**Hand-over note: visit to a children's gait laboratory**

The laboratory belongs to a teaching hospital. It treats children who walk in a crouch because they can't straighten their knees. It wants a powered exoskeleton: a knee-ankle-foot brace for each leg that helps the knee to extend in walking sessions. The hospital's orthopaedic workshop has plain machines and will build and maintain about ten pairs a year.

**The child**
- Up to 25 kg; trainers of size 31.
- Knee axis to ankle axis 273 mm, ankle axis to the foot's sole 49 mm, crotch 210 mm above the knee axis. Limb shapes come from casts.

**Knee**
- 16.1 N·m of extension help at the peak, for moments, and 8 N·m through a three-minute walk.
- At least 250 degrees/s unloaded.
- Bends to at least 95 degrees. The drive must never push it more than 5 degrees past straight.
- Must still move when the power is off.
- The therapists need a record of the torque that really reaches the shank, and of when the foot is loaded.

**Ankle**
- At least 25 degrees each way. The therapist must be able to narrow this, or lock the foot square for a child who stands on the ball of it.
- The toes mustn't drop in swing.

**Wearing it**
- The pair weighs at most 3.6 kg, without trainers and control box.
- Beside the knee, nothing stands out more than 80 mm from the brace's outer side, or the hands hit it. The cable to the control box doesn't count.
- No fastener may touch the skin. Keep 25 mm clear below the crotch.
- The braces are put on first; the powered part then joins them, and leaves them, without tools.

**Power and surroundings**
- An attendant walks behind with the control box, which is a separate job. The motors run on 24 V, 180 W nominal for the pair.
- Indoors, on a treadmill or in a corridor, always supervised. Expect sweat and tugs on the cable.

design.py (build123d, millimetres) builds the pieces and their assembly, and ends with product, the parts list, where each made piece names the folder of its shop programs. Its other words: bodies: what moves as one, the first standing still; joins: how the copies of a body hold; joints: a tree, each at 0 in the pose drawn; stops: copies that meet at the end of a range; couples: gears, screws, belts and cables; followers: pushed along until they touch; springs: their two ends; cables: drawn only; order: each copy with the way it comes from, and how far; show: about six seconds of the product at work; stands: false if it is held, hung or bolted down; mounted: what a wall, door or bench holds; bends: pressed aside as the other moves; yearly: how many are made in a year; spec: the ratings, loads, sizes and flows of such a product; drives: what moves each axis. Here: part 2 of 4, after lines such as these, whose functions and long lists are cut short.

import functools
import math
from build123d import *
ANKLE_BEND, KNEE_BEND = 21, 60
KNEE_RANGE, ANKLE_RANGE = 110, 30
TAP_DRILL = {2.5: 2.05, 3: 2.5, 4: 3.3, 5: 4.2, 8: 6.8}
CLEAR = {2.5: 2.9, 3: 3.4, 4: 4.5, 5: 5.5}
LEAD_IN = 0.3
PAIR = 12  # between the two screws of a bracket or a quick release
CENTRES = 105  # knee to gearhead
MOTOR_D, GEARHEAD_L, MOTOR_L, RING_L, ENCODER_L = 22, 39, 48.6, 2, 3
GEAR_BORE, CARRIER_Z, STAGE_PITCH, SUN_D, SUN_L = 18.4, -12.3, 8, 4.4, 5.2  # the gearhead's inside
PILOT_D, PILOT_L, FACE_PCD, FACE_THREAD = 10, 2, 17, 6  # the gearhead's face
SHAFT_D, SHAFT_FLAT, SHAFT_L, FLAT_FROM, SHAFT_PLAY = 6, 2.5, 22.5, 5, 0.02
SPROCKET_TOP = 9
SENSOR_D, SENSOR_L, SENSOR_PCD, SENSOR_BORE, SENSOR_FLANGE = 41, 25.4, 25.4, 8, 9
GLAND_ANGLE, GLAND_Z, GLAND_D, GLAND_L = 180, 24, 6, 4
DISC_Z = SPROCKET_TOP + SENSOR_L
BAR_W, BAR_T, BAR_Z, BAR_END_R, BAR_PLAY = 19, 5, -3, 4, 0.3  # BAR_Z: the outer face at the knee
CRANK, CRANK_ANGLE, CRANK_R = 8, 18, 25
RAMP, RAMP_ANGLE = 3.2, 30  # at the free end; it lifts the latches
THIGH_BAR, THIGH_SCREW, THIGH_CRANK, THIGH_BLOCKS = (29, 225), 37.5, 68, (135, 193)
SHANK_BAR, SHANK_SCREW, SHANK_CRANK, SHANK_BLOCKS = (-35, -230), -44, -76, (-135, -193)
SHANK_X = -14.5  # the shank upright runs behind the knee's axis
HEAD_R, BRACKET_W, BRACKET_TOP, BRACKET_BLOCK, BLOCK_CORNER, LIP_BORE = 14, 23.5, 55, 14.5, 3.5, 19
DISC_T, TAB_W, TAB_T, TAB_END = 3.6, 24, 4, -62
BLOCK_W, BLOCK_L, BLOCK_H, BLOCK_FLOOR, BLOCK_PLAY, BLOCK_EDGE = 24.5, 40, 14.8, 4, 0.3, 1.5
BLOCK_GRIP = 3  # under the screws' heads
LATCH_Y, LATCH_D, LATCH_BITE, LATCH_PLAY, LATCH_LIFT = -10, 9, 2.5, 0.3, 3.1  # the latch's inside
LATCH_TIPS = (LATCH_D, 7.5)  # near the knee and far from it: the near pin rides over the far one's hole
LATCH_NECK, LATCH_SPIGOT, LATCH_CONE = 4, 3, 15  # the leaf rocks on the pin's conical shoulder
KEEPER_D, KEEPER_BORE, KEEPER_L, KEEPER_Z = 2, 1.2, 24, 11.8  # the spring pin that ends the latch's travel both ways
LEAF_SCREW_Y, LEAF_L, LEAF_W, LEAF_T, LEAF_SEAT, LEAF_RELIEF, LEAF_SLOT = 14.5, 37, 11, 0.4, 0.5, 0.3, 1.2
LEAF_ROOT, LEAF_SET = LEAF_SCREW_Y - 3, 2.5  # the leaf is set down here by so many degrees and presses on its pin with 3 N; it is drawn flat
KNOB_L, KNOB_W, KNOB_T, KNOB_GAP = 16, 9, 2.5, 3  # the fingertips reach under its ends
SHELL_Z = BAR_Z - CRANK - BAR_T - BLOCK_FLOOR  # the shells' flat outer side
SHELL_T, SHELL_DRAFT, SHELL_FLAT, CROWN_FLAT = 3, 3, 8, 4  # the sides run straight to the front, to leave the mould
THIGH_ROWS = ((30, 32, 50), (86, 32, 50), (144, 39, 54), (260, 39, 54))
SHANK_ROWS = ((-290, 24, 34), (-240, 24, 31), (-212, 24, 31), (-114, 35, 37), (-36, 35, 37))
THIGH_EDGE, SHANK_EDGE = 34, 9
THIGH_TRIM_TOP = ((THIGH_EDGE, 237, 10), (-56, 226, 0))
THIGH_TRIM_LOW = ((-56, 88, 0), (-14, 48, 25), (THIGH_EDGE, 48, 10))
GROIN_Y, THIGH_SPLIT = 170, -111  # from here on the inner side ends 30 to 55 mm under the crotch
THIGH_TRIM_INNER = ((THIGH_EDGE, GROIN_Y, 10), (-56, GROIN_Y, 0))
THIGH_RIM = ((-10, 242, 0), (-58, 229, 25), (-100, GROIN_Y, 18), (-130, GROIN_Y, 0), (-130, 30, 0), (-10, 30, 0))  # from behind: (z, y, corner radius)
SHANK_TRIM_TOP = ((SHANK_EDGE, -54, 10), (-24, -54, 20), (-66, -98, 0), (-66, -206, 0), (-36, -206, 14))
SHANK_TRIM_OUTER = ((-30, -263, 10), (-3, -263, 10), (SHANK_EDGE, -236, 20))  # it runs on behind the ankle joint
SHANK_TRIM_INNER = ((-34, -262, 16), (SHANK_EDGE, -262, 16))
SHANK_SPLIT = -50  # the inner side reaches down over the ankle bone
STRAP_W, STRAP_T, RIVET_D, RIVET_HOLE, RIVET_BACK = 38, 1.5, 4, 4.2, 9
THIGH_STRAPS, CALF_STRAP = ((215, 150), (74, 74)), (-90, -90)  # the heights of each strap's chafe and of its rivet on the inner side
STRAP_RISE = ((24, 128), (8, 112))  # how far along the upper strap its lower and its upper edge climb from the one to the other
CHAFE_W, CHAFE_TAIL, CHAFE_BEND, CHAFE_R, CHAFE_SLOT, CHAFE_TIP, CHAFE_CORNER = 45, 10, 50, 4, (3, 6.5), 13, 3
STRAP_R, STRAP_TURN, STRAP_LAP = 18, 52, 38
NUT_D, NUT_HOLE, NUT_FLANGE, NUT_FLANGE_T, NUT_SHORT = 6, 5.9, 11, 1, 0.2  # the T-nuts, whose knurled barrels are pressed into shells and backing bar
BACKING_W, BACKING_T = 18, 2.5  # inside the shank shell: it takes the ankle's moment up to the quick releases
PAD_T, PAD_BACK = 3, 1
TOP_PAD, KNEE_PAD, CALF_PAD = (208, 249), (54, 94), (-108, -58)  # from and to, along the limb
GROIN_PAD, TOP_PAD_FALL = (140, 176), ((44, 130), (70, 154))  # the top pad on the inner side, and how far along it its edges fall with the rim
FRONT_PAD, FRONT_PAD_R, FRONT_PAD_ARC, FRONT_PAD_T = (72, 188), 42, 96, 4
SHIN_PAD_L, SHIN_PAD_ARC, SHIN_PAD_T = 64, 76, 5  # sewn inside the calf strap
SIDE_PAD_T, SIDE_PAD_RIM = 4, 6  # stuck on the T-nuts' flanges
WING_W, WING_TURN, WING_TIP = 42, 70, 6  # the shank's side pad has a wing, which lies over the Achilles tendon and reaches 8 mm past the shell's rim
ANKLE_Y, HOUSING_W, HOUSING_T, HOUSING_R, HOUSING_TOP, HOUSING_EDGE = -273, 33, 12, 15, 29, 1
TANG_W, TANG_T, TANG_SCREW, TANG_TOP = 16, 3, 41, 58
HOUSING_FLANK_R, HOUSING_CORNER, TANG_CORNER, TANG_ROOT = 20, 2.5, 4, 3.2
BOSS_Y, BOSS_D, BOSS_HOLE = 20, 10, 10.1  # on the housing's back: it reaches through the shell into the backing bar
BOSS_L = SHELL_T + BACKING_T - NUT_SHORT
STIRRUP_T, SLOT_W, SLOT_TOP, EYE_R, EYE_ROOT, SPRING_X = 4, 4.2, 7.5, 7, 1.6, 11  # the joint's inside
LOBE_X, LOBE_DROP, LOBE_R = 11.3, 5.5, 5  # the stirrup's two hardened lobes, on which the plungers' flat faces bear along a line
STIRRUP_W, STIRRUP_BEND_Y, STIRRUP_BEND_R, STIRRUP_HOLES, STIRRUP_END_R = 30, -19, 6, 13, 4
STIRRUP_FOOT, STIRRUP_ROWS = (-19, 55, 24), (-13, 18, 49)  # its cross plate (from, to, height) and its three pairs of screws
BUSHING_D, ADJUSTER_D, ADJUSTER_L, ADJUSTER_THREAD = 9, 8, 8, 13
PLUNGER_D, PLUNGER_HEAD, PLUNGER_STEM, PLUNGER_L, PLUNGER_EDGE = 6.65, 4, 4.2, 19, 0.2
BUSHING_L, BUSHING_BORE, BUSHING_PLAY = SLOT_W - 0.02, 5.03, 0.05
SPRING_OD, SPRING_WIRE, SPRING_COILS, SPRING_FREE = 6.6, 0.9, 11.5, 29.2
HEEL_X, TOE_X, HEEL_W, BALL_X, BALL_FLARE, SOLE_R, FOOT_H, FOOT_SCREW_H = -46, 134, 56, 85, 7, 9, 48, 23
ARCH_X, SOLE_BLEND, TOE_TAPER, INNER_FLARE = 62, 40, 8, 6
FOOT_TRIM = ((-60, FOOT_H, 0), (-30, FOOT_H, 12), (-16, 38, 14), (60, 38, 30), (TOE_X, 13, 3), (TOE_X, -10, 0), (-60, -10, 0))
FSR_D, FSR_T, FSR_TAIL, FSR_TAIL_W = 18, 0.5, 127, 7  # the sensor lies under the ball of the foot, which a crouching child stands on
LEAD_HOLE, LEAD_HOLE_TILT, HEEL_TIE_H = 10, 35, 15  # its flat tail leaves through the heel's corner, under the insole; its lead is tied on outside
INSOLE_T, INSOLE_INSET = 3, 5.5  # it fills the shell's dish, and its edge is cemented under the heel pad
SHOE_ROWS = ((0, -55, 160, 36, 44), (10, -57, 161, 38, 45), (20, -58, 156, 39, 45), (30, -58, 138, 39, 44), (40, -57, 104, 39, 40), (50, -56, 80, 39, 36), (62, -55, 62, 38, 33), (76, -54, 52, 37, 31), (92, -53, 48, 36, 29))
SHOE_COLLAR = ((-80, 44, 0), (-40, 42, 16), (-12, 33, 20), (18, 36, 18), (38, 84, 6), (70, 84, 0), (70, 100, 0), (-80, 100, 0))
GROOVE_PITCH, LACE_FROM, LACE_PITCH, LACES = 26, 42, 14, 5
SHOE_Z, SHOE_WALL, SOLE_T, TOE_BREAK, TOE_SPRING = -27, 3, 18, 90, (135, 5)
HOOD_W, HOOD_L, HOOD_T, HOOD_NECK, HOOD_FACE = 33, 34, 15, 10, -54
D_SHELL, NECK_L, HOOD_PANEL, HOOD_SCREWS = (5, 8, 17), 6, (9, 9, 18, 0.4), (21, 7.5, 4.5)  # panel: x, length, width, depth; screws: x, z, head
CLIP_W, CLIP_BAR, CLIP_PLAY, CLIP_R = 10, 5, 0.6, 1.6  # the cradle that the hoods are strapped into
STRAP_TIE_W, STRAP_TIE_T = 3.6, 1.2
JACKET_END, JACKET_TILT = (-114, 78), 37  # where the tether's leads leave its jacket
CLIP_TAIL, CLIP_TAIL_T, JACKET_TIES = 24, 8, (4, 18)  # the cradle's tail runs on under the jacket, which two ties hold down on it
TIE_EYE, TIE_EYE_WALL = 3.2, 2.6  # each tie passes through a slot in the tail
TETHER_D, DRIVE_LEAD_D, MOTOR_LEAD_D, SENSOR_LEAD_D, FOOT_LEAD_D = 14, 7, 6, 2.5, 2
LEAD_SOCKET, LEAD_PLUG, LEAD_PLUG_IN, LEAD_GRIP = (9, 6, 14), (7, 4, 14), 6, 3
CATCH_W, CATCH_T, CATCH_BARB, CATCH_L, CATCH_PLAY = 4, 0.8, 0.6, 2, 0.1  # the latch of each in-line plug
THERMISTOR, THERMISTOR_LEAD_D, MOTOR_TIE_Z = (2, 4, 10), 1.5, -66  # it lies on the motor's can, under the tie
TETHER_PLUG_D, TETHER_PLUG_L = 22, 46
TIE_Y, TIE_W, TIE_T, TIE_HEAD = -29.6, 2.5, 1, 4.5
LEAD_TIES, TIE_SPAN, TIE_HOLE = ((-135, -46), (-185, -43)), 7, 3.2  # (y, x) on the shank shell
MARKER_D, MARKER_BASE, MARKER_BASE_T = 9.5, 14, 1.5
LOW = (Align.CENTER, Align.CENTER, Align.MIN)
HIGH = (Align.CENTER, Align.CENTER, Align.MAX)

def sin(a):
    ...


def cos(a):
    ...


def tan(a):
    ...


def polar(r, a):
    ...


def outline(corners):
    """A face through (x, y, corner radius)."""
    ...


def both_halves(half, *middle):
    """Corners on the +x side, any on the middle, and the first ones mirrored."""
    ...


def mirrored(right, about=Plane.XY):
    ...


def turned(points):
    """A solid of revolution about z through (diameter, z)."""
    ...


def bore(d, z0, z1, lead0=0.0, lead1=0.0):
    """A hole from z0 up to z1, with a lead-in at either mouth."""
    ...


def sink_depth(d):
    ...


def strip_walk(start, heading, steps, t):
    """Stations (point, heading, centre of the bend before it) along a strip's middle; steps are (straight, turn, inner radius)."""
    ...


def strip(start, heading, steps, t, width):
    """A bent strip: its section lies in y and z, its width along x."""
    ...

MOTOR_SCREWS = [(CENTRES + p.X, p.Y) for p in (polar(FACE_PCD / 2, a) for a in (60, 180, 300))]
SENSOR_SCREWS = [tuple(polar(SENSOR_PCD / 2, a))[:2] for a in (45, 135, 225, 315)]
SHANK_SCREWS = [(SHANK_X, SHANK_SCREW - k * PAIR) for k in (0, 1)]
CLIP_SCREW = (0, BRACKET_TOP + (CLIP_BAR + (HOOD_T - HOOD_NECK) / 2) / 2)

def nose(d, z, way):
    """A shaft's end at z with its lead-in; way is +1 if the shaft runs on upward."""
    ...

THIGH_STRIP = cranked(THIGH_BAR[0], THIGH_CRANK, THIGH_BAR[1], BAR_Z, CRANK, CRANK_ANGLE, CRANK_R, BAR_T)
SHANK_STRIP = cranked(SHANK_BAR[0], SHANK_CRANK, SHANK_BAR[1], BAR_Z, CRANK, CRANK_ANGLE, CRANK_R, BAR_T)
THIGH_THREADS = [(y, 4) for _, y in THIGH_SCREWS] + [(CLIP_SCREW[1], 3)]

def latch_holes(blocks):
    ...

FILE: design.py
def upright(path, end, holes, blocks):
    with BuildPart() as bar:
        add(strip(*path, BAR_T, BAR_W))
        ends = bar.edges().filter_by(Axis.Z).group_by(Axis.Y)
        fillet(ends[0] + ends[-1], BAR_END_R)
        with BuildSketch(Plane.YZ):  # the ramp
            face = BAR_Z - CRANK
            add(outline([(end, face - RAMP, 0), (end, face, 0), (end - math.copysign(RAMP / tan(RAMP_ANGLE), end), face, 0)]))
        extrude(amount=BAR_W, both=True, mode=Mode.SUBTRACT)
        for y, d in holes + latch_holes(blocks):
            with Locations((0, y)):
                add(bore(d, SHELL_Z, 0), mode=Mode.SUBTRACT)
    return bar.part


def make_thigh_upright():
    return upright(THIGH_STRIP, THIGH_BAR[1], THIGH_THREADS, THIGH_BLOCKS)


def make_shank_upright():
    return upright(SHANK_STRIP, SHANK_BAR[1], [(y, CLEAR[4]) for _, y in SHANK_SCREWS], SHANK_BLOCKS)


BLOCK_SCREWS = (LATCH_Y, LATCH_Y + PAIR)
LEAF_Z = BLOCK_H - LEAF_SEAT


def leaf_profile(play=0.0):
    with BuildSketch() as sketch:
        RectangleRounded(LEAF_W + 2 * play, LEAF_L + 2 * play, 3)
    return sketch.sketch


def make_release_block():
    with BuildPart() as block:
        Box(BLOCK_W, BLOCK_L, BLOCK_H, align=LOW)
        fillet(block.edges().filter_by(Axis.Y).group_by(Axis.Z)[-1], 2 * BLOCK_EDGE)
        with BuildSketch(Plane.XZ.offset(BLOCK_L / 2)):  # the tunnel that the upright slides through
            with Locations((0, BLOCK_FLOOR + BAR_T / 2)):
                Rectangle(BAR_W + 2 * BLOCK_PLAY, BAR_T + 2 * BLOCK_PLAY)
        extrude(amount=-BLOCK_L, mode=Mode.SUBTRACT)
        mouths = [f.inner_wires()[0] for f in block.faces().filter_by(Axis.Y) if f.inner_wires()]
        chamfer([e for w in mouths for e in w.edges()], 0.6)
        with BuildSketch(Plane.XY.offset(LEAF_Z)):
            add(leaf_profile(BLOCK_PLAY))
        extrude(amount=LEAF_SEAT, mode=Mode.SUBTRACT)
        with BuildSketch(Plane.XY.offset(LEAF_Z)):  # relieved from the leaf's root on, so that it bears on the pin alone
            add(leaf_profile(BLOCK_PLAY))
            split(bisect_by=Plane.XZ.offset(-LEAF_ROOT))
        extrude(amount=-LEAF_RELIEF, mode=Mode.SUBTRACT)
        with Locations(*[(0, y) for y in BLOCK_SCREWS]):  # the screws go in through the roof; the lower bore then guides the latch pin
            add(bore(CLEAR[4], 0, BLOCK_GRIP, 0, sink_depth(4)), mode=Mode.SUBTRACT)
            add(bore(LATCH_D + LATCH_PLAY, BLOCK_GRIP, BLOCK_H), mode=Mode.SUBTRACT)
        with Locations(Pos(0, LATCH_Y, KEEPER_Z) * Rot(0, 90, 0)):
            Cylinder(KEEPER_D / 2, BLOCK_W, mode=Mode.SUBTRACT)
        with Locations((0, LEAF_SCREW_Y)):
            add(bore(4, BLOCK_FLOOR + 1, BLOCK_H), mode=Mode.SUBTRACT)  # for an M3 heat-set insert
    return block.part


def latch_leaf_profile():
    with BuildSketch() as sketch:
        add(leaf_profile())
        with Locations((0, LEAF_SCREW_Y)):
            Circle(CLEAR[3] / 2, mode=Mode.SUBTRACT)
        with Locations((0, LATCH_Y)):
            SlotCenterToCenter(LEAF_SLOT, LATCH_NECK + LATCH_PLAY, rotation=90, mode=Mode.SUBTRACT)
    return sketch.sketch


def make_latch_leaf():
    with BuildPart() as leaf:
        extrude(latch_leaf_profile(), LEAF_T)
    return leaf.part


PIN_LOW, KNOB_Z = BLOCK_FLOOR + BAR_T - LATCH_BITE - LEAF_Z, LEAF_T + KNOB_GAP
PIN_TOP, PIN_SHOULDER = KNOB_Z + KNOB_T, LATCH_NECK + 2 * LATCH_PLAY
PIN_SPIGOT = [*nose(LATCH_SPIGOT + 0.03, PIN_TOP, -1), (LATCH_SPIGOT + 0.03, KNOB_Z), (LATCH_NECK, KNOB_Z), (LATCH_NECK, 0), (PIN_SHOULDER, 0),
              (LATCH_D, (PIN_SHOULDER - LATCH_D) / 2 * tan(LATCH_CONE))]  # pressed into the knob
PIN_EYE, PIN_EYE_Z = KEEPER_D + LATCH_LIFT, KEEPER_Z - LEAF_Z - LATCH_LIFT / 2  # round the keeper


def pin_tip(d):
    """From the pin's end up to its full body."""
    step = PIN_LOW + LATCH_BITE + 2 * BLOCK_PLAY
    return nose(d, PIN_LOW, 1) + ([(d, step), (LATCH_D, step)] if d < LATCH_D else [])


def latch_pin(d):
    with BuildPart() as pin:
        add(turned([(0, PIN_TOP), *PIN_SPIGOT, *pin_tip(d)[::-1], (0, PIN_LOW)]))
        with Locations(Pos(0, 0, PIN_EYE_Z) * Rot(0, 90, 0)):
            Cylinder(PIN_EYE / 2, 2 * LATCH_D, mode=Mode.SUBTRACT)
    return pin.part


def make_near_latch_pin():
    return latch_pin(LATCH_TIPS[0])


def make_far_latch_pin():
    return latch_pin(LATCH_TIPS[1])


def knob_profile():
    with BuildSketch() as sketch:
        Ellipse(KNOB_W / 2, KNOB_L / 2)
    return sketch.sketch


def make_latch_knob():
    with BuildPart() as knob:
        extrude(knob_profile(), KNOB_T)
        add(bore(LATCH_SPIGOT, 0, KNOB_T), mode=Mode.SUBTRACT)
    return knob.part


# ================================================================ shells, straps and pads

def flow(a, b, start, end, at):
    """A size that flows from a to b between two places."""
    f = min(max((at - start) / (end - start), 0), 1)
    return a + (b - a) * f * f * (3 - 2 * f)


def radii(rows, y):
    """A shell's two radii at y."""
    for (y0, *a), (y1, *b) in zip(rows, rows[1:]):
        if y <= y1 or y1 == rows[-1][0]:
            return [flow(p, q, y0, y1, y) for p, q in zip(a, b)]


def shell_points(rows, bar_x, y, inset, front):
    """The section's corners and the middles of its two arcs, from the outer front edge round the back."""
    outer, inner = radii(rows, y)
    lean = [(p - q) for p, q in zip(radii(rows, y + 0.5), radii(rows, y - 0.5))]
    steep = lambda a: inset * (math.hypot(1, lean[0] * (1 - cos(a)) if a <= 90 else lean[0] * (sin(a) - cos(a)) + lean[1] * (1 - sin(a) - cos(a))) - 1)
    first = Vector(bar_x - SHELL_FLAT, SHELL_Z - outer)
    second, end = first + Vector(inner - outer, -CROWN_FLAT), 180 - 2 * SHELL_DRAFT
    arcs = [centre + polar(r - inset - steep(a), 90 + a) for centre, r, a in
            ((first, outer, 0), (first, outer, 45), (first, outer, 90), (second, inner, 90), (second, inner, 45 + end / 2), (second, inner, end))]
    last = arcs[-1] + polar((front - arcs[-1].X) / cos(2 * SHELL_DRAFT), -2 * SHELL_DRAFT)
    return [Vector(p.X, y, p.Y) for p in (Vector(front, arcs[0].Y), *arcs, last)]


@functools.cache
def limb(rows, bar_x, inset, front):
    """The limb's form, inset from the shell's outside: with the wall as inset, it is the mould."""
    sections, count = [], round((rows[-1][0] - rows[0][0]) / 12)
    for k in range(count + 1):
        p = shell_points(rows, bar_x, rows[0][0] + (rows[-1][0] - rows[0][0]) * k / count, inset, front)
        sections.append(Wire([Edge.make_line(*p[:2]), Edge.make_three_point_arc(*p[1:4]), Edge.make_line(*p[3:5]), Edge.make_three_point_arc(*p[4:7]),
                              Edge.make_line(*p[6:]), Edge.make_line(p[7], p[0])]))
    return Solid.make_loft(sections)


def inner_side(rows, bar_x, y, x):
    """A place on a shell's inner side: z points away from the leg, y forward."""
    return Plane(shell_points(rows, bar_x, y, 0, x)[-1], x_dir=(0, 1, 0), z_dir=(-sin(2 * SHELL_DRAFT), 0, -cos(2 * SHELL_DRAFT))).location


def on_shell(rows, bar_x, y, x):
    """A place on a shell's outer side, z pointing out."""
    def point(y, x):
        r, behind = radii(rows, y)[0], max(bar_x - SHELL_FLAT - x, 0)
        return Vector(x, y, SHELL_Z - r + math.sqrt(r * r - behind * behind))
    along = point(y, x + 0.1) - point(y, x)
    return Plane(point(y, x), x_dir=along, z_dir=along.cross(point(y + 0.1, x) - point(y, x))).location


def rivet_places(rows, bar_x, edge, heights):
    return Pos(edge - RIVET_BACK, heights[0], SHELL_Z), inner_side(rows, bar_x, heights[1], edge - RIVET_BACK)


def shell_holes(rows, bar_x, edge, nuts, straps):
    """(place with z pointing out of the shell, diameter) for T-nuts and rivets."""
    screws = [(Pos(bar_x, y, SHELL_Z), NUT_HOLE) for y in nuts]
    return screws + [(place, RIVET_HOLE) for heights in straps for place in rivet_places(rows, bar_x, edge, heights)]


def tie_holes(*places):
    return [(place * Pos(side * TIE_SPAN / 2, 0), TIE_HOLE) for place in places for side in (1, -1)]


TANG_SCREWS = [TANG_SCREW + k * PAIR for k in (0, 1)]
THIGH_NUTS, SHANK_NUTS = [[y + s for y in blocks for s in BLOCK_SCREWS] for blocks in (THIGH_BLOCKS, SHANK_BLOCKS)]
SHANK_NUTS += [ANKLE_Y + y for y in TANG_SCREWS]
THIGH_HOLES = shell_holes(THIGH_ROWS, 0, THIGH_EDGE, THIGH_NUTS, THIGH_STRAPS)
SHANK_HOLES = shell_holes(SHANK_ROWS, SHANK_X, SHANK_EDGE, SHANK_NUTS, [CALF_STRAP])
TIE_PLACES = [on_shell(SHANK_ROWS, SHANK_X, *p) for p in LEAD_TIES]
SHANK_HOLES += [(Pos(SHANK_X, ANKLE_Y + BOSS_Y, SHELL_Z), BOSS_HOLE), *tie_holes(*TIE_PLACES)]


def shell(rows, bar_x, edge, trim, holes):
    with BuildPart() as part:
        add(limb(rows, bar_x, 0, edge + 5))
        add(trim, mode=Mode.INTERSECT)
        add(limb(rows, bar_x, SHELL_T, edge + 10), mode=Mode.SUBTRACT)
        for place, d in holes:
            with Locations(place):
                Cylinder(d / 2, 3 * SHELL_T, mode=Mode.SUBTRACT)
    return part.part


def side_trims(outer, inner, split_z):
    """What a shell keeps, seen from its outer side as far as split_z, and from its inner side beyond."""
    with BuildPart() as trim:
        extrude(outline(outer), split_z)
        with BuildSketch(Plane.XY.offset(split_z)):
            add(outline(inner))
        extrude(amount=2 * split_z)
    return trim.part


def thigh_rim():
    return Plane.ZY * outline(THIGH_RIM)


@functools.cache
def make_thigh_shell_right():
    with BuildPart() as trim:
        add(side_trims(THIGH_TRIM_TOP + THIGH_TRIM_LOW, THIGH_TRIM_INNER + THIGH_TRIM_LOW, THIGH_SPLIT))
        extrude(thigh_rim(), 2 * THIGH_EDGE, both=True, mode=Mode.INTERSECT)
    return shell(THIGH_ROWS, 0, THIGH_EDGE, trim.part, THIGH_HOLES)


@functools.cache
def make_shank_shell_right():
    return shell(SHANK_ROWS, SHANK_X, SHANK_EDGE, side_trims(SHANK_TRIM_TOP + SHANK_TRIM_OUTER, SHANK_TRIM_TOP + SHANK_TRIM_INNER, SHANK_SPLIT), SHANK_HOLES)


def foot_plan(inset, toe):
    """The sole from above: x forward, y toward the other foot."""
    r = HEEL_W / 2 - inset
    back = HEEL_X + inset
    outer, inner = inset - BALL_FLARE, HEEL_W + INNER_FLARE - inset
    return outline([(back, inset, r - 1), (ARCH_X, inset, SOLE_BLEND), (BALL_X, outer, SOLE_BLEND), (toe, outer + TOE_TAPER, 0),
                    (toe, inner - TOE_TAPER, 0), (BALL_X, inner, SOLE_BLEND), (back, HEEL_W - inset, r - 1)])


@functools.cache
def foot_form(inset, toe, height):
    """The foot's form, inset from the shell's outside; y is up."""
    with BuildPart() as form:
        plan = Plane((0, inset, 0), x_dir=(1, 0, 0), z_dir=(0, 1, 0)) * foot_plan(inset * (1 / cos(SHELL_DRAFT) - tan(SHELL_DRAFT)), toe)
        add(Solid.extrude_taper(plan, (0, height - inset, 0), -SHELL_DRAFT))
        fillet([e for e in form.faces().sort_by(Axis.Y)[0].edges() if e.center().X < toe - 1], SOLE_R - inset)
    return form.part


FOOT_WALL = Pos(0, FOOT_SCREW_H, FOOT_SCREW_H * tan(SHELL_DRAFT)) * Rot(SHELL_DRAFT, 0, 0)  # where the stirrup lies on
STIRRUP_SCREWS = [(x, up * PAIR / 2) for x in STIRRUP_ROWS for up in (1, -1)]
FOOT_NUTS = [FOOT_WALL * Pos(x, y) for x, y in STIRRUP_SCREWS]
HEEL_TIE = Plane((HEEL_X - HEEL_TIE_H * tan(SHELL_DRAFT), HEEL_TIE_H, -HEEL_W / 2), x_dir=(0, 0, 1), z_dir=(-cos(SHELL_DRAFT), -sin(SHELL_DRAFT), 0)).location
HEEL_CORNER = Plane((HEEL_X + SOLE_R, SOLE_R, -HEEL_W / 2), x_dir=(0, 0, 1), z_dir=polar(1, 270 - LEAD_HOLE_TILT)).offset(SOLE_R).location
FOOT_HOLES = [*[(place, NUT_HOLE) for place in FOOT_NUTS], (HEEL_CORNER, LEAD_HOLE), *tie_holes(HEEL_TIE)]


@functools.cache
def make_foot_shell_right():
    with BuildPart() as part:
        add(foot_form(0, TOE_X + 10, FOOT_H + 5))
        extrude(outline(FOOT_TRIM), 2 * HEEL_W, both=True, mode=Mode.INTERSECT)
        add(foot_form(SHELL_T, TOE_X + 10, FOOT_H + 10), mode=Mode.SUBTRACT)
        for place, d in FOOT_HOLES:
            with Locations(place):
                Cylinder(d / 2, 5 * SHELL_T, mode=Mode.SUBTRACT)
    return part.part


def make_thigh_shell_left():
    return mirrored(make_thigh_shell_right())


def make_shank_shell_left():
    return mirrored(make_shank_shell_right())


def make_foot_shell_left():
    return mirrored(make_foot_shell_right())


BACKING_SPAN = (ANKLE_Y + BOSS_Y, max(SHANK_NUTS))
BACKING_HOLES = [(BACKING_SPAN[0], BOSS_HOLE)] + [(y, NUT_HOLE) for y in SHANK_NUTS]


def backing_profile():
    with BuildSketch() as sketch:
        with Locations((0, sum(BACKING_SPAN) / 2)):
            SlotCenterToCenter(BACKING_SPAN[1] - BACKING_SPAN[0], BACKING_W, rotation=90)
    return sketch.sketch


def make_backing_bar():
    with BuildPart() as bar:
        extrude(backing_profile(), -BACKING_T)
        for y, d in BACKING_HOLES:
            with Locations((0, y)):
                add(bore(d, -BACKING_T, 0), mode=Mode.SUBTRACT)
    return bar.part


# The chafe, from its rivet: y forward, z outward.
CHAFE_STRIP = ((-CHAFE_TAIL, STRAP_T / 2), 0, [(CHAFE_TAIL + RIVET_BACK + 1, -CHAFE_BEND, CHAFE_R), (CHAFE_TIP, 0, 0)])


def chafe_slot():
    with BuildSketch() as sketch:
        RectangleRounded(STRAP_W + 1.5, CHAFE_SLOT[1] - CHAFE_SLOT[0], 0.5)
    return sketch.sketch


def make_chafe():
    bend = strip_walk(*CHAFE_STRIP, STRAP_T)[2][0]
    with BuildPart() as chafe:
        add(strip(*CHAFE_STRIP, STRAP_T, CHAFE_W))
        fillet(chafe.edges().filter_by(Axis.Z).group_by(Axis.Y)[0], CHAFE_TAIL)
        fillet(chafe.edges().filter_by(lambda e: abs(e.length - STRAP_T) < 0.01).group_by(Axis.Y)[-1], CHAFE_CORNER)
        Cylinder(RIVET_HOLE / 2, 3 * STRAP_T, mode=Mode.SUBTRACT)
        with BuildSketch(Location((0, bend.X, bend.Y), (-CHAFE_BEND, 0, 0))):  # the slot that the strap turns back through
            with Locations((0, sum(CHAFE_SLOT) / 2)):
                add(chafe_slot())
        extrude(amount=STRAP_T, both=True, mode=Mode.SUBTRACT)
    return chafe.part


def strap_strip(rows, bar_x, edge, heights):
    """A strap in the shell's section (y forward, z outward): from its rivet across the front, through the chafe and back onto its own pile."""
    t, flare = STRAP_T, -2 * SHELL_DRAFT
    rivet = shell_points(rows, bar_x, heights[1], 0, edge - RIVET_BACK)[-1]
    start = Vector(rivet.X, rivet.Z) + polar(t / 2, flare - 90) - polar(CHAFE_TAIL, flare)
    lead = [(CHAFE_TAIL + RIVET_BACK + 1, STRAP_TURN - flare, STRAP_R), (2 * t, 0, 0)]
    crown = strip_walk(start, flare, lead, t)[-1][0]
    fold = Vector(edge - RIVET_BACK, SHELL_Z) + strip_walk(*CHAFE_STRIP, t)[2][0] + polar(CHAFE_SLOT[1] + 0.9 * t, -CHAFE_BEND) - polar(1.5 * t, 90 - CHAFE_BEND)
    heading = 180 - CHAFE_BEND
    chord, along, gap = polar(1, STRAP_TURN + 90) - polar(1, heading + 90), polar(1, heading), fold - crown
    radius, run = gap.cross(along).Z / chord.cross(along).Z, chord.cross(gap).Z / chord.cross(along).Z
    dip, over = 35, CHAFE_TIP - CHAFE_SLOT[1] - t / 2
    slant = (2 * t - 0.03 - 3 * t * (1 - cos(dip))) / sin(dip)
    back = run - over - 3 * t * sin(dip) - slant * cos(dip)
    return start, flare, [lead[0], (2 * t, heading - STRAP_TURN, radius - t / 2), (run, -180, t), (over, -dip, t), (slant, dip, t), (back, STRAP_TURN - heading + STRAP_LAP, radius + t / 2 + 0.03), (2 * t, 0, 0)]


STRAPS = {"upper": strap_strip(THIGH_ROWS, 0, THIGH_EDGE, THIGH_STRAPS[0]), "lower": strap_strip(THIGH_ROWS, 0, THIGH_EDGE, THIGH_STRAPS[1]),
          "calf": strap_strip(SHANK_ROWS, SHANK_X, SHANK_EDGE, CALF_STRAP)}


def strip_middle(start, heading, steps, t):
    stations = strip_walk(start, heading, steps, t)
    with BuildLine() as middle:
        for (p, a, _), (q, _, centre) in zip(stations, stations[1:]):
            if centre is None:
                Line(p, q)
            else:
                TangentArc(p, q, tangent=polar(1, a))
    return Plane.YZ * middle.wire()


def contour(middle, edges, depth):
    """The room of a band whose edges wander along the limb, which is its -x; edges gives both heights at a distance along its middle."""
    sections, count, over = [], round(middle.length / 6), 3
    for k in range(count + 1):
        along = (middle.length + 2 * over) * k / count - over
        on = min(max(along, 0), middle.length)
        (low, high), way = edges(along), middle.tangent_at(on / middle.length)
        origin = middle.position_at(on / middle.length) + way * (along - on) - Vector((low + high) / 2, 0, 0)
        sections.append(Wire.make_rect(high - low, depth, Plane(origin, x_dir=(1, 0, 0), z_dir=way)))
    return Solid.make_loft(sections)


def strap(path, band, rivet_y=0):
    rivet = path[0] + polar(CHAFE_TAIL, path[1])
    with BuildPart() as webbing:
        add(band)
        with Locations(Location((-rivet_y, rivet.X, rivet.Y), (path[1], 0, 0))):
            Cylinder(RIVET_HOLE / 2, 2 * STRAP_T, mode=Mode.SUBTRACT)
    return webbing.part


def upper_strap_run():
    """From its rivet to the chafe; its tail lies back on this."""
    start, heading, steps = STRAPS["upper"]
    return strip_middle(start, heading, [*steps[:2], (steps[2][0] + CHAFE_R, 0, 0)], STRAP_T)


def upper_strap_edges(along):
    chafe, rivet = THIGH_STRAPS[0]
    return [flow(rivet, chafe, *rise, along) + side * STRAP_W / 2 for side, rise in zip((-1, 1), STRAP_RISE)]


@functools.cache
def make_upper_thigh_strap_right():
    with BuildPart() as band:
        add(strip(*STRAPS["upper"], STRAP_T, 2 * THIGH_ROWS[-1][0]))
        add(contour(upper_strap_run(), upper_strap_edges, 10 * STRAP_T), mode=Mode.INTERSECT)
    return strap(STRAPS["upper"], band.part, THIGH_STRAPS[0][1])


def make_upper_thigh_strap_left():
    return mirrored(make_upper_thigh_strap_right(), Plane.YZ)


def make_lower_thigh_strap():
    return strap(STRAPS["lower"], strip(*STRAPS["lower"], STRAP_T, STRAP_W))


def make_calf_strap():
    return strap(STRAPS["calf"], strip(*STRAPS["calf"], STRAP_T, STRAP_W))


def pad_strip(rows, bar_x, edge, span):
    """A foam band that lines a shell's rim, in the shell's section."""
    outer, inner = radii(rows, sum(span) / 2)
    front, inset = edge - PAD_BACK, SHELL_T + PAD_T
    p = shell_points(rows, bar_x, sum(span) / 2, inset - PAD_T / 2, front)
    return (front, p[0].Z), 180, [(front - p[1].X, 90, outer - inset), (CROWN_FLAT, 90 - 2 * SHELL_DRAFT, inner - inset), ((p[7] - p[6]).length, 0, 0)]


# Each band's path and its span along the limb; it lies unbroken over the rivets' bases.
PADS = {name: (pad_strip(rows, bar_x, edge, span), span) for name, rows, bar_x, edge, span in
        (("top", THIGH_ROWS, 0, THIGH_EDGE, TOP_PAD), ("knee", THIGH_ROWS, 0, THIGH_EDGE, KNEE_PAD), ("calf", SHANK_ROWS, SHANK_X, SHANK_EDGE, CALF_PAD))}


def pad(path, span):
    with BuildPart() as foam:
        add(strip(*path, PAD_T, span[1] - span[0]))
    return foam.part


def top_pad_edges(along):
    return [flow(outer, inner, *fall, along) for outer, inner, fall in zip(TOP_PAD, GROIN_PAD, TOP_PAD_FALL)]


@functools.cache
def make_thigh_top_pad_right():
    path = PADS["top"][0]
    with BuildPart() as foam:
        add(strip(*path, PAD_T, 2 * THIGH_ROWS[-1][0]))
        add(contour(strip_middle(*path, PAD_T), top_pad_edges, 2 * PAD_T), mode=Mode.INTERSECT)
    return foam.part


def make_thigh_top_pad_left():
    return mirrored(make_thigh_top_pad_right(), Plane.YZ)


def make_thigh_knee_pad():
    return pad(*PADS["knee"])


def make_calf_pad():
    return pad(*PADS["calf"])


def strap_pad_strip(r, arc, t):
    """A pad inside a strap, from the crown of its back."""
    return polar(r - t / 2, -arc / 2) - Vector(r, 0) - polar(t, 90 - arc / 2), 90 - arc / 2, [(t, arc, r - t), (t, 0, 0)]


FRONT_PAD_STRIP = strap_pad_strip(FRONT_PAD_R, FRONT_PAD_ARC, FRONT_PAD_T)
SHIN_PAD_STRIP = strap_pad_strip(STRAPS["calf"][2][1][2], SHIN_PAD_ARC, SHIN_PAD_T)


def make_front_pad():
    with BuildPart() as foam:
        add(strip(*FRONT_PAD_STRIP, FRONT_PAD_T, FRONT_PAD[1] - FRONT_PAD[0]))
    return foam.part


def make_shin_pad():
    with BuildPart() as foam:
        add(strip(*SHIN_PAD_STRIP, SHIN_PAD_T, SHIN_PAD_L))
    return foam.part


SIDE_PADS = {"thigh": [(0, y) for y in THIGH_NUTS], "heel": STIRRUP_SCREWS}  # what each flat pad covers
SIDE_PAD_REACH = NUT_FLANGE / 2 + SIDE_PAD_RIM


def side_pad_profile(which):
    (xs, ys), reach = zip(*SIDE_PADS[which]), SIDE_PAD_REACH
    with BuildSketch() as sketch:
        with Locations(((min(xs) + max(xs)) / 2, (min(ys) + max(ys)) / 2)):
            RectangleRounded(max(xs) - min(xs) + 2 * reach, max(ys) - min(ys) + 2 * reach, reach - 1)
    return sketch.sketch


def side_pad(which):
    """Both its faces are alike, so it serves either leg."""
    with BuildPart() as foam:
        extrude(side_pad_profile(which), SIDE_PAD_T / 2, both=True)
    return foam.part


def make_thigh_side_pad():
    return side_pad("thigh")


SHANK_PAD_Y, SHANK_PAD_L = sum(BACKING_SPAN) / 2, BACKING_SPAN[1] - BACKING_SPAN[0] + 2 * SIDE_PAD_REACH


def wing_strip():
    """The shank's side pad in the shell's section: over the backing bar, then round the back."""
    t, (outer, inner), flat = SIDE_PAD_T, radii(SHANK_ROWS, SHANK_PAD_Y - WING_W / 2), 2 * SIDE_PAD_REACH + 1
    early = flat - SIDE_PAD_REACH - SHELL_FLAT
    return ((SHANK_X + SIDE_PAD_REACH, SHELL_Z - SHELL_T - BACKING_T - t / 2), 180,
            [(flat, 90, outer - SHELL_T - t - early), (CROWN_FLAT + early - BACKING_T, WING_TURN, inner - SHELL_T - t), (WING_TIP, 0, 0)])

def make_shank_side_pad():
    """The wing stands in its middle, so it serves either leg."""
    path = wing_strip()
    with BuildPart() as foam:
        add(strip(*path, SIDE_PAD_T, WING_W))
        with BuildSketch(Plane.XY.offset(path[0][1])):
            with Locations((0, SHANK_X)):
                RectangleRounded(SHANK_PAD_L, 2 * SIDE_PAD_REACH, SIDE_PAD_REACH - 1)
        extrude(amount=SIDE_PAD_T / 2, both=True)
    return foam.part


def make_heel_pad():
    return side_pad("heel")


def insole_profile():
    return foot_plan(INSOLE_INSET, TOE_X - 1)


def make_insole():
    with BuildPart() as insole:
        extrude(insole_profile(), INSOLE_T / 2, both=True)
    return insole.part


# ================================================================ ankle joint

def housing_profile():
    w = HOUSING_W / 2
    shoulder = Vector(w, HOUSING_TOP / 2)
    touch = polar(HOUSING_R, math.degrees(math.atan2(shoulder.Y, shoulder.X) - math.acos(HOUSING_R / shoulder.length)))
    half = [(touch.X, touch.Y, 0), (w, shoulder.Y, HOUSING_FLANK_R), (w, HOUSING_TOP, HOUSING_CORNER)]
    with BuildSketch() as sketch:
        add(outline(both_halves(half)))
        Circle(HOUSING_R)
    return sketch.sketch


def tang_profile():
    with BuildSketch() as sketch:
        add(housing_profile())
        with Locations((0, TANG_TOP / 2)):
            Rectangle(TANG_W, TANG_TOP)
        fillet(sketch.vertices().group_by(Axis.Y)[-1], TANG_CORNER)
        fillet(sketch.vertices().sort_by_distance((0, HOUSING_TOP, 0))[:2], TANG_ROOT)
    return sketch.sketch


CHANNEL_END = LOBE_R - LOBE_DROP  # each plunger comes to rest here, on the slot's edges, when the foot is square


def make_ankle_housing():
    face = HOUSING_T / 2
    with BuildPart() as housing:
        extrude(housing_profile(), face, both=True)
        chamfer(housing.faces().sort_by(Axis.Z)[-1].edges(), HOUSING_EDGE)
        with BuildSketch(Plane.XY.offset(-face)):
            add(tang_profile())
        extrude(amount=TANG_T)
        with Locations((0, BOSS_Y)):
            add(turned([(0, -face - BOSS_L), *nose(BOSS_D, -face - BOSS_L, 1), (BOSS_D, -face), (0, -face)]))
        with Locations((0, SLOT_TOP, 0)):  # the stirrup's slot
            Box(2 * HOUSING_W, HOUSING_W, SLOT_W, align=(Align.CENTER, Align.MAX, Align.CENTER), mode=Mode.SUBTRACT)
        add(bore(CLEAR[5], 0, face, 0, sink_depth(5)), mode=Mode.SUBTRACT)
        add(bore(5, -face, 0), mode=Mode.SUBTRACT)  # M5
        with Locations(*[(0, y) for y in TANG_SCREWS]):
            add(bore(CLEAR[4], -face, TANG_T - face, 0, sink_depth(4)), mode=Mode.SUBTRACT)
        thread, drill, mouth = HOUSING_TOP - ADJUSTER_THREAD, TAP_DRILL[ADJUSTER_D], HOUSING_TOP + TANG_ROOT
        with Locations(*[Pos(side * SPRING_X, 0) * Rot(-90, 0, 0) for side in (1, -1)]):  # spring channels, M8 at the mouth
            add(turned([(0, CHANNEL_END), (drill, CHANNEL_END), (drill, thread), (ADJUSTER_D, thread), (ADJUSTER_D, mouth), (0, mouth)]), mode=Mode.SUBTRACT)
    return housing.part


# The stirrup is bent by the foot shell's draft alone, so the sole is square to the leg.
STIRRUP_STRIP = ((EYE_R + 1, 0), 180, [(EYE_R + 1 - STIRRUP_BEND_Y, SHELL_DRAFT, STIRRUP_BEND_R), (STIRRUP_HOLES, 0, 0)])
STIRRUP_CORNER = strip_walk(*STIRRUP_STRIP, STIRRUP_T)[2][0]
STIRRUP_SEAT = Location((0, STIRRUP_CORNER.X, STIRRUP_CORNER.Y), (SHELL_DRAFT, 0, 0)) * Pos(0, -STIRRUP_HOLES, -STIRRUP_T / 2)  # amid its screws


def stirrup_profile(end):
    """An eye between two lobes, which lift the plungers."""
    w, lobe, reach = STIRRUP_W / 2, Vector(LOBE_X, -LOBE_DROP), EYE_R + EYE_ROOT
    spread = math.acos((reach ** 2 + lobe.length ** 2 - (LOBE_R + EYE_ROOT) ** 2) / (2 * reach * lobe.length))
    hollow = lobe.normalized().rotate(Axis.Z, math.degrees(spread)) * reach
    eye, rise, flank = hollow * (EYE_R / reach), lobe + (hollow - lobe).normalized() * LOBE_R, (w, lobe.Y + math.sqrt(LOBE_R ** 2 - (w - LOBE_X) ** 2))
    with BuildSketch() as sketch:
        with BuildLine():
            RadiusArc((0, EYE_R), eye, EYE_R)
            RadiusArc(eye, rise, -EYE_ROOT)
            RadiusArc(rise, flank, LOBE_R)
            Polyline(flank, (w, end), (0, end))
            mirror(about=Plane.YZ)
        make_face()
    return sketch.sketch


def stirrup_foot_profile():
    back, front, height = STIRRUP_FOOT
    with BuildSketch() as sketch:
        with Locations(((back + front) / 2, 0)):
            RectangleRounded(front - back, height, STIRRUP_END_R)
    return sketch.sketch


def make_stirrup_right():
    with BuildPart() as stirrup:
        add(strip(*STIRRUP_STRIP, STIRRUP_T, 2 * STIRRUP_W))
        extrude(stirrup_profile(2 * STIRRUP_BEND_Y - STIRRUP_HOLES), STIRRUP_W, both=True, mode=Mode.INTERSECT)
        with BuildSketch(STIRRUP_SEAT):
            add(stirrup_foot_profile())
        extrude(amount=STIRRUP_T)
        add(bore(BUSHING_D, -STIRRUP_T, STIRRUP_T), mode=Mode.SUBTRACT)
        with Locations(*[STIRRUP_SEAT * Pos(x, y) for x, y in STIRRUP_SCREWS]):
            add(bore(CLEAR[4], 0, STIRRUP_T, 0, sink_depth(4)), mode=Mode.SUBTRACT)
    return stirrup.part


def make_stirrup_left():
    return mirrored(make_stirrup_right(), Plane.YZ)


def make_ankle_bushing():
    with BuildPart() as bushing:
        Cylinder((BUSHING_D - BUSHING_PLAY) / 2, BUSHING_L)
        Cylinder(BUSHING_BORE / 2, SLOT_W, mode=Mode.SUBTRACT)
    return bushing.part


PLUNGER_PROFILE = [(PLUNGER_STEM - 2 * PLUNGER_EDGE, PLUNGER_L), (PLUNGER_STEM, PLUNGER_L - PLUNGER_EDGE), (PLUNGER_STEM, PLUNGER_HEAD), (PLUNGER_D, PLUNGER_HEAD),
                   (PLUNGER_D, PLUNGER_EDGE), (PLUNGER_D - 2 * PLUNGER_EDGE, 0)]


def make_ankle_plunger():
    """The spring sits on its head, and its stem meets the adjuster; both ends are hardened and ground flat."""
    with BuildPart() as plunger:
        add(turned([(0, PLUNGER_L), *PLUNGER_PROFILE, (0, 0)]))
    return plunger.part


ENDS = {"front": 1, "rear": -1}  # the two spring channels


def plunger_height(toward):
    """A plunger's face over the pivot, when the lobe under it has risen by that angle."""
    return Vector(LOBE_X, -LOBE_DROP).rotate(Axis.Z, max(toward, 0)).Y + LOBE_R


# Each plunger meets its adjuster at the end of the range. These are drawn at their widest; run in by 6.4 mm, they lock the foot square.
# Each spring gives 0.28 N m at a square foot, which holds a hanging foot up, and 0.55 N m where its plunger's stem takes over.
# Locked, a child of 25 kg on the ball of the foot presses lobe and plunger together with 1840 N: 1.8 GPa along their line, and 52 MPa on the bushing.
ADJUSTER_Y = plunger_height(ANKLE_RANGE) + PLUNGER_L
SPRING_LENGTHS = {end: ADJUSTER_Y - PLUNGER_HEAD - plunger_height(way * ANKLE_BEND) for end, way in ENDS.items()}


def ankle_spring(end):
    with BuildPart() as spring:
        Cylinder(SPRING_OD / 2, SPRING_LENGTHS[end], align=LOW)
        Cylinder(SPRING_OD / 2 - SPRING_WIRE, SPRING_LENGTHS[end], align=LOW, mode=Mode.SUBTRACT)
    return spring.part


def make_front_spring():
    return ankle_spring("front")


def make_rear_spring():
    return ankle_spring("rear")


# ================================================================ connector clip

HOOD_Y, HOOD_Z = BRACKET_TOP + CLIP_BAR + HOOD_T / 2, BAR_Z + CLIP_W / 2
NECK_PLACES = [HOOD_FACE + side * (HOOD_L + NECK_L / 2) for side in (1, -1)]


JACKET = Pos(*JACKET_END) * Rot(0, 0, -JACKET_TILT)  # the jacket runs back along its -x


def clip_profile():
    """A cradle with a saddle under each neck and a tail under the tether's jacket; its foot lies on the thigh upright and butts against the bracket."""
    bed, saddle, reach, r = BRACKET_TOP + CLIP_BAR, HOOD_Y - HOOD_NECK / 2, HOOD_L + CLIP_PLAY, CLIP_R
    front, tail = BRACKET_W / 2, [(*tuple((JACKET * Pos(-CLIP_TAIL, -TETHER_D / 2 - down)).position)[:2], r) for down in (0, CLIP_TAIL_T)]
    roots = [(x + (y - height) / tan(JACKET_TILT), height, 2 * CLIP_W) for (x, y, _), height in ((tail[0], saddle), (tail[-1], BRACKET_TOP))]
    return outline([(front, BRACKET_TOP, r / 2), (front, saddle, r), (HOOD_FACE + reach, saddle, r / 4), (HOOD_FACE + reach, bed, r), (HOOD_FACE - reach, bed, r),
                    (HOOD_FACE - reach, saddle, r / 4), roots[0], *tail, roots[1]])


def tie_eyes():
    with BuildSketch() as sketch:
        with Locations(*[JACKET * Pos(-back, -(TETHER_D + TIE_EYE) / 2 - TIE_EYE_WALL) for back in JACKET_TIES]):
            SlotCenterToCenter(STRAP_TIE_W, TIE_EYE)
    return sketch.sketch


def make_connector_clip():
    """Turned over, it serves the other leg."""
    with BuildPart() as clip:
        extrude(clip_profile(), CLIP_W / 2, both=True)
        extrude(tie_eyes(), CLIP_W / 2, both=True, mode=Mode.SUBTRACT)
        with Locations(CLIP_SCREW):
            Cylinder(CLEAR[3] / 2, CLIP_W, mode=Mode.SUBTRACT)
    return clip.part


# ================================================================ bought pieces

MOTOR_BACK = -GEARHEAD_L - MOTOR_L


def make_gearhead_housing():
    with BuildPart() as housing:
        add(turned([(0, -GEARHEAD_L), (MOTOR_D - 0.6, -GEARHEAD_L), (MOTOR_D, LEAD_IN - GEARHEAD_L), (MOTOR_D, 0), (PILOT_D - 0.02, 0), (PILOT_D - 0.02, PILOT_L - LEAD_IN),
                    (PILOT_D - 0.6, PILOT_L), (0, PILOT_L)]))
        add(bore(GEAR_BORE, -GEARHEAD_L, CARRIER_Z + 0.3), mode=Mode.SUBTRACT)  # ring gear, teeth not drawn
        add(bore(SHAFT_D + 0.04, CARRIER_Z, PILOT_L), mode=Mode.SUBTRACT)
        with Locations(*[(x - CENTRES, y) for x, y in MOTOR_SCREWS]):
            Cylinder(2.5 / 2, FACE_THREAD, align=HIGH, mode=Mode.SUBTRACT)
    return housing.part


def planet_stage(top, sun):
    """A carrier with its three planets and, above it, the next stage's sun."""
    with BuildPart() as stage:
        with Locations((0, 0, top)):
            Cylinder(GEAR_BORE / 2 - 0.7, 2.5, align=HIGH)
            with PolarLocations(5.7, 3):
                Cylinder(3.3, 7.5, align=HIGH)
            if sun:
                Cylinder(SUN_D / 2, sun, align=LOW)
    return stage.part


def make_gearhead_output():
    with BuildPart() as output:
        add(planet_stage(CARRIER_Z, 0))
        add(turned([(0, CARRIER_Z), (SHAFT_D - 0.02, CARRIER_Z), (SHAFT_D - 0.02, SHAFT_L - LEAD_IN), (SHAFT_D - 0.6, SHAFT_L), (0, SHAFT_L)]))
        with Locations((SHAFT_FLAT, 0, FLAT_FROM)):
            Box(SHAFT_D, SHAFT_D, SHAFT_L, align=(Align.MIN, Align.CENTER, Align.MIN), mode=Mode.SUBTRACT)
    return output.part


def make_gearhead_second_stage():
    return planet_stage(CARRIER_Z - STAGE_PITCH, SUN_L)


def make_gearhead_first_stage():
    return planet_stage(CARRIER_Z - 2 * STAGE_PITCH, SUN_L)


def make_motor_stator():
    front = -GEARHEAD_L
    with BuildPart() as stator:
        add(turned([(0, MOTOR_BACK), (MOTOR_D, MOTOR_BACK), (MOTOR_D, front - LEAD_IN), (MOTOR_D - 0.6, front), (0, front)]))
        add(bore(10.6, MOTOR_BACK + 9, front - 6), mode=Mode.SUBTRACT)  # inside the winding
        add(bore(4.04, MOTOR_BACK, front), mode=Mode.SUBTRACT)  # its two bearings
        add(bore(19, MOTOR_BACK, MOTOR_BACK + 4), mode=Mode.SUBTRACT)
    return stator.part


def make_motor_rotor():
    sun_top = CARRIER_Z - 3 * STAGE_PITCH + SUN_L
    with BuildPart() as rotor:
        add(turned([(0, MOTOR_BACK + 0.2), (4, MOTOR_BACK + 0.2), (4, MOTOR_BACK + 9.3), (10, MOTOR_BACK + 9.3), (10, -GEARHEAD_L - 6.3), (4, -GEARHEAD_L - 6.3),
                    (4, -GEARHEAD_L + 2), (SUN_D, -GEARHEAD_L + 2), (SUN_D, sun_top), (0, sun_top)]))
    return rotor.part


def make_hall_board():
    with BuildPart() as board:
        add(turned([(6, MOTOR_BACK + 1.5), (19, MOTOR_BACK + 1.5), (19, MOTOR_BACK + 2.5), (6, MOTOR_BACK + 2.5)]))
        with Locations((0, 0, MOTOR_BACK + 2.5)):
            with PolarLocations(6, 3):
                Box(2, 3, 1.2, align=LOW)  # Hall sensors
    return board.part


def make_motor_end_ring():
    with BuildPart() as ring:
        add(turned([(18, MOTOR_BACK - RING_L), (MOTOR_D, MOTOR_BACK - RING_L), (MOTOR_D, MOTOR_BACK), (18, MOTOR_BACK)]))
    return ring.part


ENCODER_BACK = MOTOR_BACK - RING_L - ENCODER_L


def make_encoder():
    top = MOTOR_BACK - RING_L
    with BuildPart() as encoder:
        add(turned([(0, ENCODER_BACK), (MOTOR_D - 2, ENCODER_BACK), (MOTOR_D - 0.6, ENCODER_BACK + 0.7), (MOTOR_D - 0.6, top), (17.9, top), (17.9, MOTOR_BACK - 0.5), (0, MOTOR_BACK - 0.5)]))
        with Locations((0, 0, ENCODER_BACK)):
            with PolarLocations(8, 3):
                Cylinder(1.1, 0.8, align=LOW, mode=Mode.SUBTRACT)  # its three screws
    return encoder.part


def make_torque_sensor():
    z0, z1 = SPROCKET_TOP, DISC_Z
    with BuildPart() as sensor:
        add(turned([(SENSOR_BORE, z0), (SENSOR_D - 1, z0), (SENSOR_D, z0 + 0.5), (SENSOR_D, z1 - 0.5), (SENSOR_D - 1, z1), (SENSOR_BORE, z1)]))
        add(turned([(14, z0 + SENSOR_FLANGE), (SENSOR_D - 2, z0 + SENSOR_FLANGE), (SENSOR_D - 2, z1 - SENSOR_FLANGE), (14, z1 - SENSOR_FLANGE)]), mode=Mode.SUBTRACT)  # round the gauged tube
        with Locations(*SENSOR_SCREWS):
            add(bore(5, z0, z1), mode=Mode.SUBTRACT)
        with Locations(Pos(0, 0, GLAND_Z) * Rot(0, 90, 0)):  # the leads' gland
            add(bore(GLAND_D, SENSOR_D / 2 - 0.6, SENSOR_D / 2 + GLAND_L))
    return sensor.part


def make_foot_sensor():
    with BuildPart() as film:
        with BuildSketch():
            Circle(FSR_D / 2)
            Rectangle(FSR_TAIL, FSR_TAIL_W, align=(Align.MAX, Align.CENTER))
        extrude(amount=FSR_T)
    return film.part


def hood():
    """A D-sub hood from its mating face at x = 0 toward +x; its width lies along z."""
    w = HOOD_W / 2
    with BuildPart() as part:
        with BuildSketch(Plane.XZ):
            add(outline([(1.5, -w, 1), (HOOD_L / 2, -w, 6), (HOOD_L, -HOOD_T / 2, 2), (HOOD_L, HOOD_T / 2, 2), (HOOD_L / 2, w, 6), (1.5, w, 1)]))
        extrude(amount=HOOD_T / 2, both=True)
        chamfer(part.faces().filter_by(Axis.Y).edges(), 0.8)
        for flank in (HOOD_T / 2 - HOOD_PANEL[3], -HOOD_T / 2):
            with BuildSketch(Plane.XZ.offset(flank)):  # the label's panel, and the screws that hold the halves together
                with Locations((HOOD_PANEL[0], 0)):
                    RectangleRounded(*HOOD_PANEL[1:3], 1)
                with Locations(*[(HOOD_SCREWS[0], side * HOOD_SCREWS[1]) for side in (1, -1)]):
                    Circle(HOOD_SCREWS[2] / 2)
                    Circle(HOOD_SCREWS[2] / 2 - HOOD_PANEL[3], mode=Mode.SUBTRACT)
            extrude(amount=HOOD_PANEL[3], mode=Mode.SUBTRACT)
        Box(1.5, 12.5, 31, align=(Align.MIN, Align.CENTER, Align.CENTER))  # the flange
        with Locations(Rot(0, 90, 0)):
            add(bore(HOOD_NECK, HOOD_L, HOOD_L + NECK_L))  # with the lead's clamp inside
            with Locations((w, 0), (-w, 0)):
                add(bore(5, 0, 7))  # jack screws
    return part.part


def make_connector_socket():
    with BuildPart() as socket:
        add(hood())
        Box(*D_SHELL, align=(Align.MAX, Align.CENTER, Align.CENTER))
    return socket.part


def make_connector_plug():
    with BuildPart() as plug:
        add(hood())
        Box(D_SHELL[0] + 0.2, D_SHELL[1] - 0.03, D_SHELL[2] - 0.03, align=(Align.MIN, Align.CENTER, Align.CENTER), mode=Mode.SUBTRACT)  # its dimples grip the socket; contacts not drawn
    return plug.part


def saddle_tie(d, drop):
    """Round a lead and the saddle under it, from the lead's axis."""
    with BuildPart() as tie:
        with BuildSketch(Plane.YZ):
            inside = Circle(d / 2) + Polygon((0, d / 2), (-drop, CLIP_W / 2), (-drop, -CLIP_W / 2), (0, -d / 2), align=None)
            offset(amount=STRAP_TIE_T)
            add(inside, mode=Mode.SUBTRACT)
        extrude(amount=STRAP_TIE_W / 2, both=True)
        with Locations((0, (d + STRAP_TIE_T) / 2)):
            Box(TIE_HEAD + 1, TIE_HEAD, TIE_HEAD + 1, align=(Align.CENTER, Align.MIN, Align.CENTER))
    return tie.part


def make_hood_tie():
    return saddle_tie(HOOD_NECK, HOOD_Y - BRACKET_TOP)


def make_tether_tie():
    return saddle_tie(TETHER_D, TETHER_D / 2 + TIE_EYE_WALL)


def make_thermistor():
    with BuildPart() as thermistor:
        with Locations((MOTOR_D / 2, 0)):
            Box(*THERMISTOR, align=(Align.MIN, Align.CENTER, Align.CENTER))
    return thermistor.part


def make_motor_tie():
    """Round the motor's can and the thermistor."""
    r, corner = MOTOR_D / 2, Vector(MOTOR_D / 2 + THERMISTOR[0], THERMISTOR[1] / 2)
    touch = corner.normalized().rotate(Axis.Z, math.degrees(math.acos(r / corner.length))) * r
    with BuildPart() as tie:
        with BuildSketch():
            inside = Circle(r) + Polygon((touch.X, -touch.Y), (corner.X, -corner.Y), (corner.X, corner.Y), (touch.X, touch.Y), align=None)
            offset(amount=TIE_T)
            add(inside, mode=Mode.SUBTRACT)
        extrude(amount=TIE_W / 2, both=True)
        with Locations((corner.X + TIE_T / 2, 0)):
            Box(TIE_HEAD - TIE_T, TIE_HEAD, TIE_HEAD, align=(Align.MIN, Align.CENTER, Align.CENTER))
    return tie.part


def make_lead_socket():
    flank = LEAD_SOCKET[1] / 2
    with BuildPart() as socket:
        Box(*LEAD_SOCKET, align=HIGH)
        Box(LEAD_PLUG[0] - 0.03, LEAD_PLUG[1] - 0.03, LEAD_PLUG_IN, align=HIGH, mode=Mode.SUBTRACT)
        with BuildSketch(Plane.YZ):  # the barb
            Polygon((flank, 0), (flank, -CATCH_L), (flank + CATCH_BARB, -CATCH_L), align=None)
        extrude(amount=CATCH_W / 2, both=True)
    return socket.part


def make_lead_plug():
    flank, end, hook = LEAD_SOCKET[1] / 2, LEAD_PLUG[2] - LEAD_PLUG_IN, -CATCH_L - CATCH_PLAY
    arm = flank + CATCH_BARB + CATCH_PLAY
    with BuildPart() as plug:
        with Locations((0, 0, -LEAD_PLUG_IN)):
            Box(*LEAD_PLUG, align=LOW)
        with Locations((0, 0, end)):
            Box(*LEAD_SOCKET[:2], LEAD_GRIP, align=HIGH)
        with BuildSketch(Plane.YZ):  # the latch, which a fingernail lifts over the barb
            Polygon((flank, end), (flank, end - LEAD_GRIP), (arm, end - LEAD_GRIP), (arm, hook), (flank + CATCH_PLAY, hook), (arm, hook - CATCH_L), (arm + CATCH_T, hook - CATCH_L),
                    (arm + CATCH_T, end), align=None)
        extrude(amount=CATCH_W / 2, both=True)
    return plug.part


def make_tether_plug():
    d, length = TETHER_PLUG_D, TETHER_PLUG_L
    with BuildPart() as plug:
        add(turned([(0, 0), (TETHER_D + 2, 0), (d - 3, 14), (d - 3, length - 16), (d, length - 16), (d, length), (d - 4, length), (d - 4, length - 8), (0, length - 8)]))
    return plug.part


def make_cable_tie():
    """Round the shank bracket's neck and the two sensor leads that lie on it."""
    w, top = TAB_W / 2 + 0.6, DISC_Z + DISC_T
    half = [(w, DISC_Z), (w, top), (SENSOR_LEAD_D, top + SENSOR_LEAD_D)]
    with BuildPart() as tie:
        with BuildSketch(Plane.XZ):
            inside = Polygon(*both_halves(half), align=None)
            offset(amount=TIE_T)
            add(inside, mode=Mode.SUBTRACT)
        extrude(amount=TIE_W / 2, both=True)
        with Locations((0, 0, top + SENSOR_LEAD_D + TIE_T / 2)):
            Box(TIE_HEAD, TIE_HEAD, TIE_HEAD, align=LOW)
    return tie.part


def make_lead_tie():
    """Through two holes of a shell and round the foot sensor's lead."""
    with BuildPart() as tie:
        with BuildSketch(Plane.XZ):
            with Locations((0, (FOOT_LEAD_D - SHELL_T) / 2)):
                RectangleRounded(TIE_SPAN + TIE_T, SHELL_T + FOOT_LEAD_D + 2 * TIE_T, TIE_T)
                Rectangle(TIE_SPAN - TIE_T, SHELL_T + FOOT_LEAD_D, mode=Mode.SUBTRACT)
        extrude(amount=TIE_W / 2, both=True)
        with Locations((0, 0, FOOT_LEAD_D)):
            Box(TIE_HEAD, TIE_HEAD, TIE_HEAD - TIE_T, align=LOW)
    return tie.part


def make_marker_base():
    with BuildPart() as base:
        add(turned([(0, 0), (MARKER_BASE, 0), (MARKER_BASE, MARKER_BASE_T / 2), (MARKER_BASE / 2, MARKER_BASE_T), (0, MARKER_BASE_T)]))
    return base.part


def make_marker_ball():
    with BuildPart() as ball:
        with Locations((0, 0, MARKER_BASE_T + MARKER_D / 2 - 1)):
            Sphere(MARKER_D / 2)
        split(bisect_by=Plane.XY.offset(MARKER_BASE_T))
    return ball.part


def shoe_section(height, heel, toe, narrow, wide, inset=0.0):
    heel, toe, narrow, wide = heel + inset, toe - inset, narrow - inset, wide - inset
    side = [(heel + 0.3 * narrow, 0.7 * narrow), (heel + narrow + 4, narrow), (heel + 0.48 * (toe - heel), (narrow + wide) / 2), (heel + 0.7 * (toe - heel), wide), (toe - 0.07 * (toe - heel), 0.7 * wide)]
    points = [(heel, 0), *side, (toe, 0), *[(x, -z) for x, z in reversed(side)]]
    return Wire([Edge.make_spline([(x, height, SHOE_Z + z + 3 * (x - heel) / (toe - heel)) for x, z in points], periodic=True, parameters=[0, 1, 2, 3.5, 5, 6.2, 7, 7.8, 9, 10.5, 12, 13, 14])])


@functools.cache
def shoe_last(inset):
    rows = [(h - inset * (0 < h < SHOE_ROWS[-1][0]) / 2, *rest) for h, *rest in SHOE_ROWS]
    return Solid.make_loft([shoe_section(*row, inset) for row in rows])


@functools.cache
def make_shoe_upper_right():
    with BuildPart() as upper:
        add(shoe_last(0))
        extrude(outline(SHOE_COLLAR), 2 * HEEL_W, both=True, mode=Mode.SUBTRACT)
        add(shoe_last(SHOE_WALL), mode=Mode.SUBTRACT)
    return upper.part


@functools.cache
def make_shoe_sole_right():
    with BuildPart() as sole:
        add(Solid.make_loft([shoe_section(h, *SHOE_ROWS[0][1:], inset) for h, inset in ((-SOLE_T, -1), (-SOLE_T * 0.6, -3.5), (0, -0.5))]))
        toe, heel = SHOE_ROWS[0][2], SHOE_ROWS[0][1]
        extrude(outline([(TOE_BREAK, -SOLE_T - 0.01, 0), (toe + 10, -SOLE_T - 1, 0), (toe + 10, -5, 0), (TOE_SPRING[0], TOE_SPRING[1] - SOLE_T, 150)]), 2 * HEEL_W, both=True, mode=Mode.SUBTRACT)  # toe spring
        with Locations(*[(x, -SOLE_T, SHOE_Z) for x in range(heel + 22, toe - 20, GROOVE_PITCH)]):
            Box(2, SOLE_T * 0.8, 2 * HEEL_W, mode=Mode.SUBTRACT)  # flex grooves
    return sole.part


@functools.cache
def make_shoe_laces_right():
    with BuildPart() as laces:
        with Locations(*[Pos(LACE_FROM + k * LACE_PITCH, 46, SHOE_Z + 3) * Rot(0, 0, -32) for k in range(LACES)]):
            Box(8, 70, 46)
        with Locations((0, 34, 0)):
            Box(400, 36, 400, align=(Align.CENTER, Align.MIN, Align.CENTER), mode=Mode.INTERSECT)
        add(shoe_last(-SHOE_WALL), mode=Mode.INTERSECT)
        add(shoe_last(0), mode=Mode.SUBTRACT)
    return laces.part
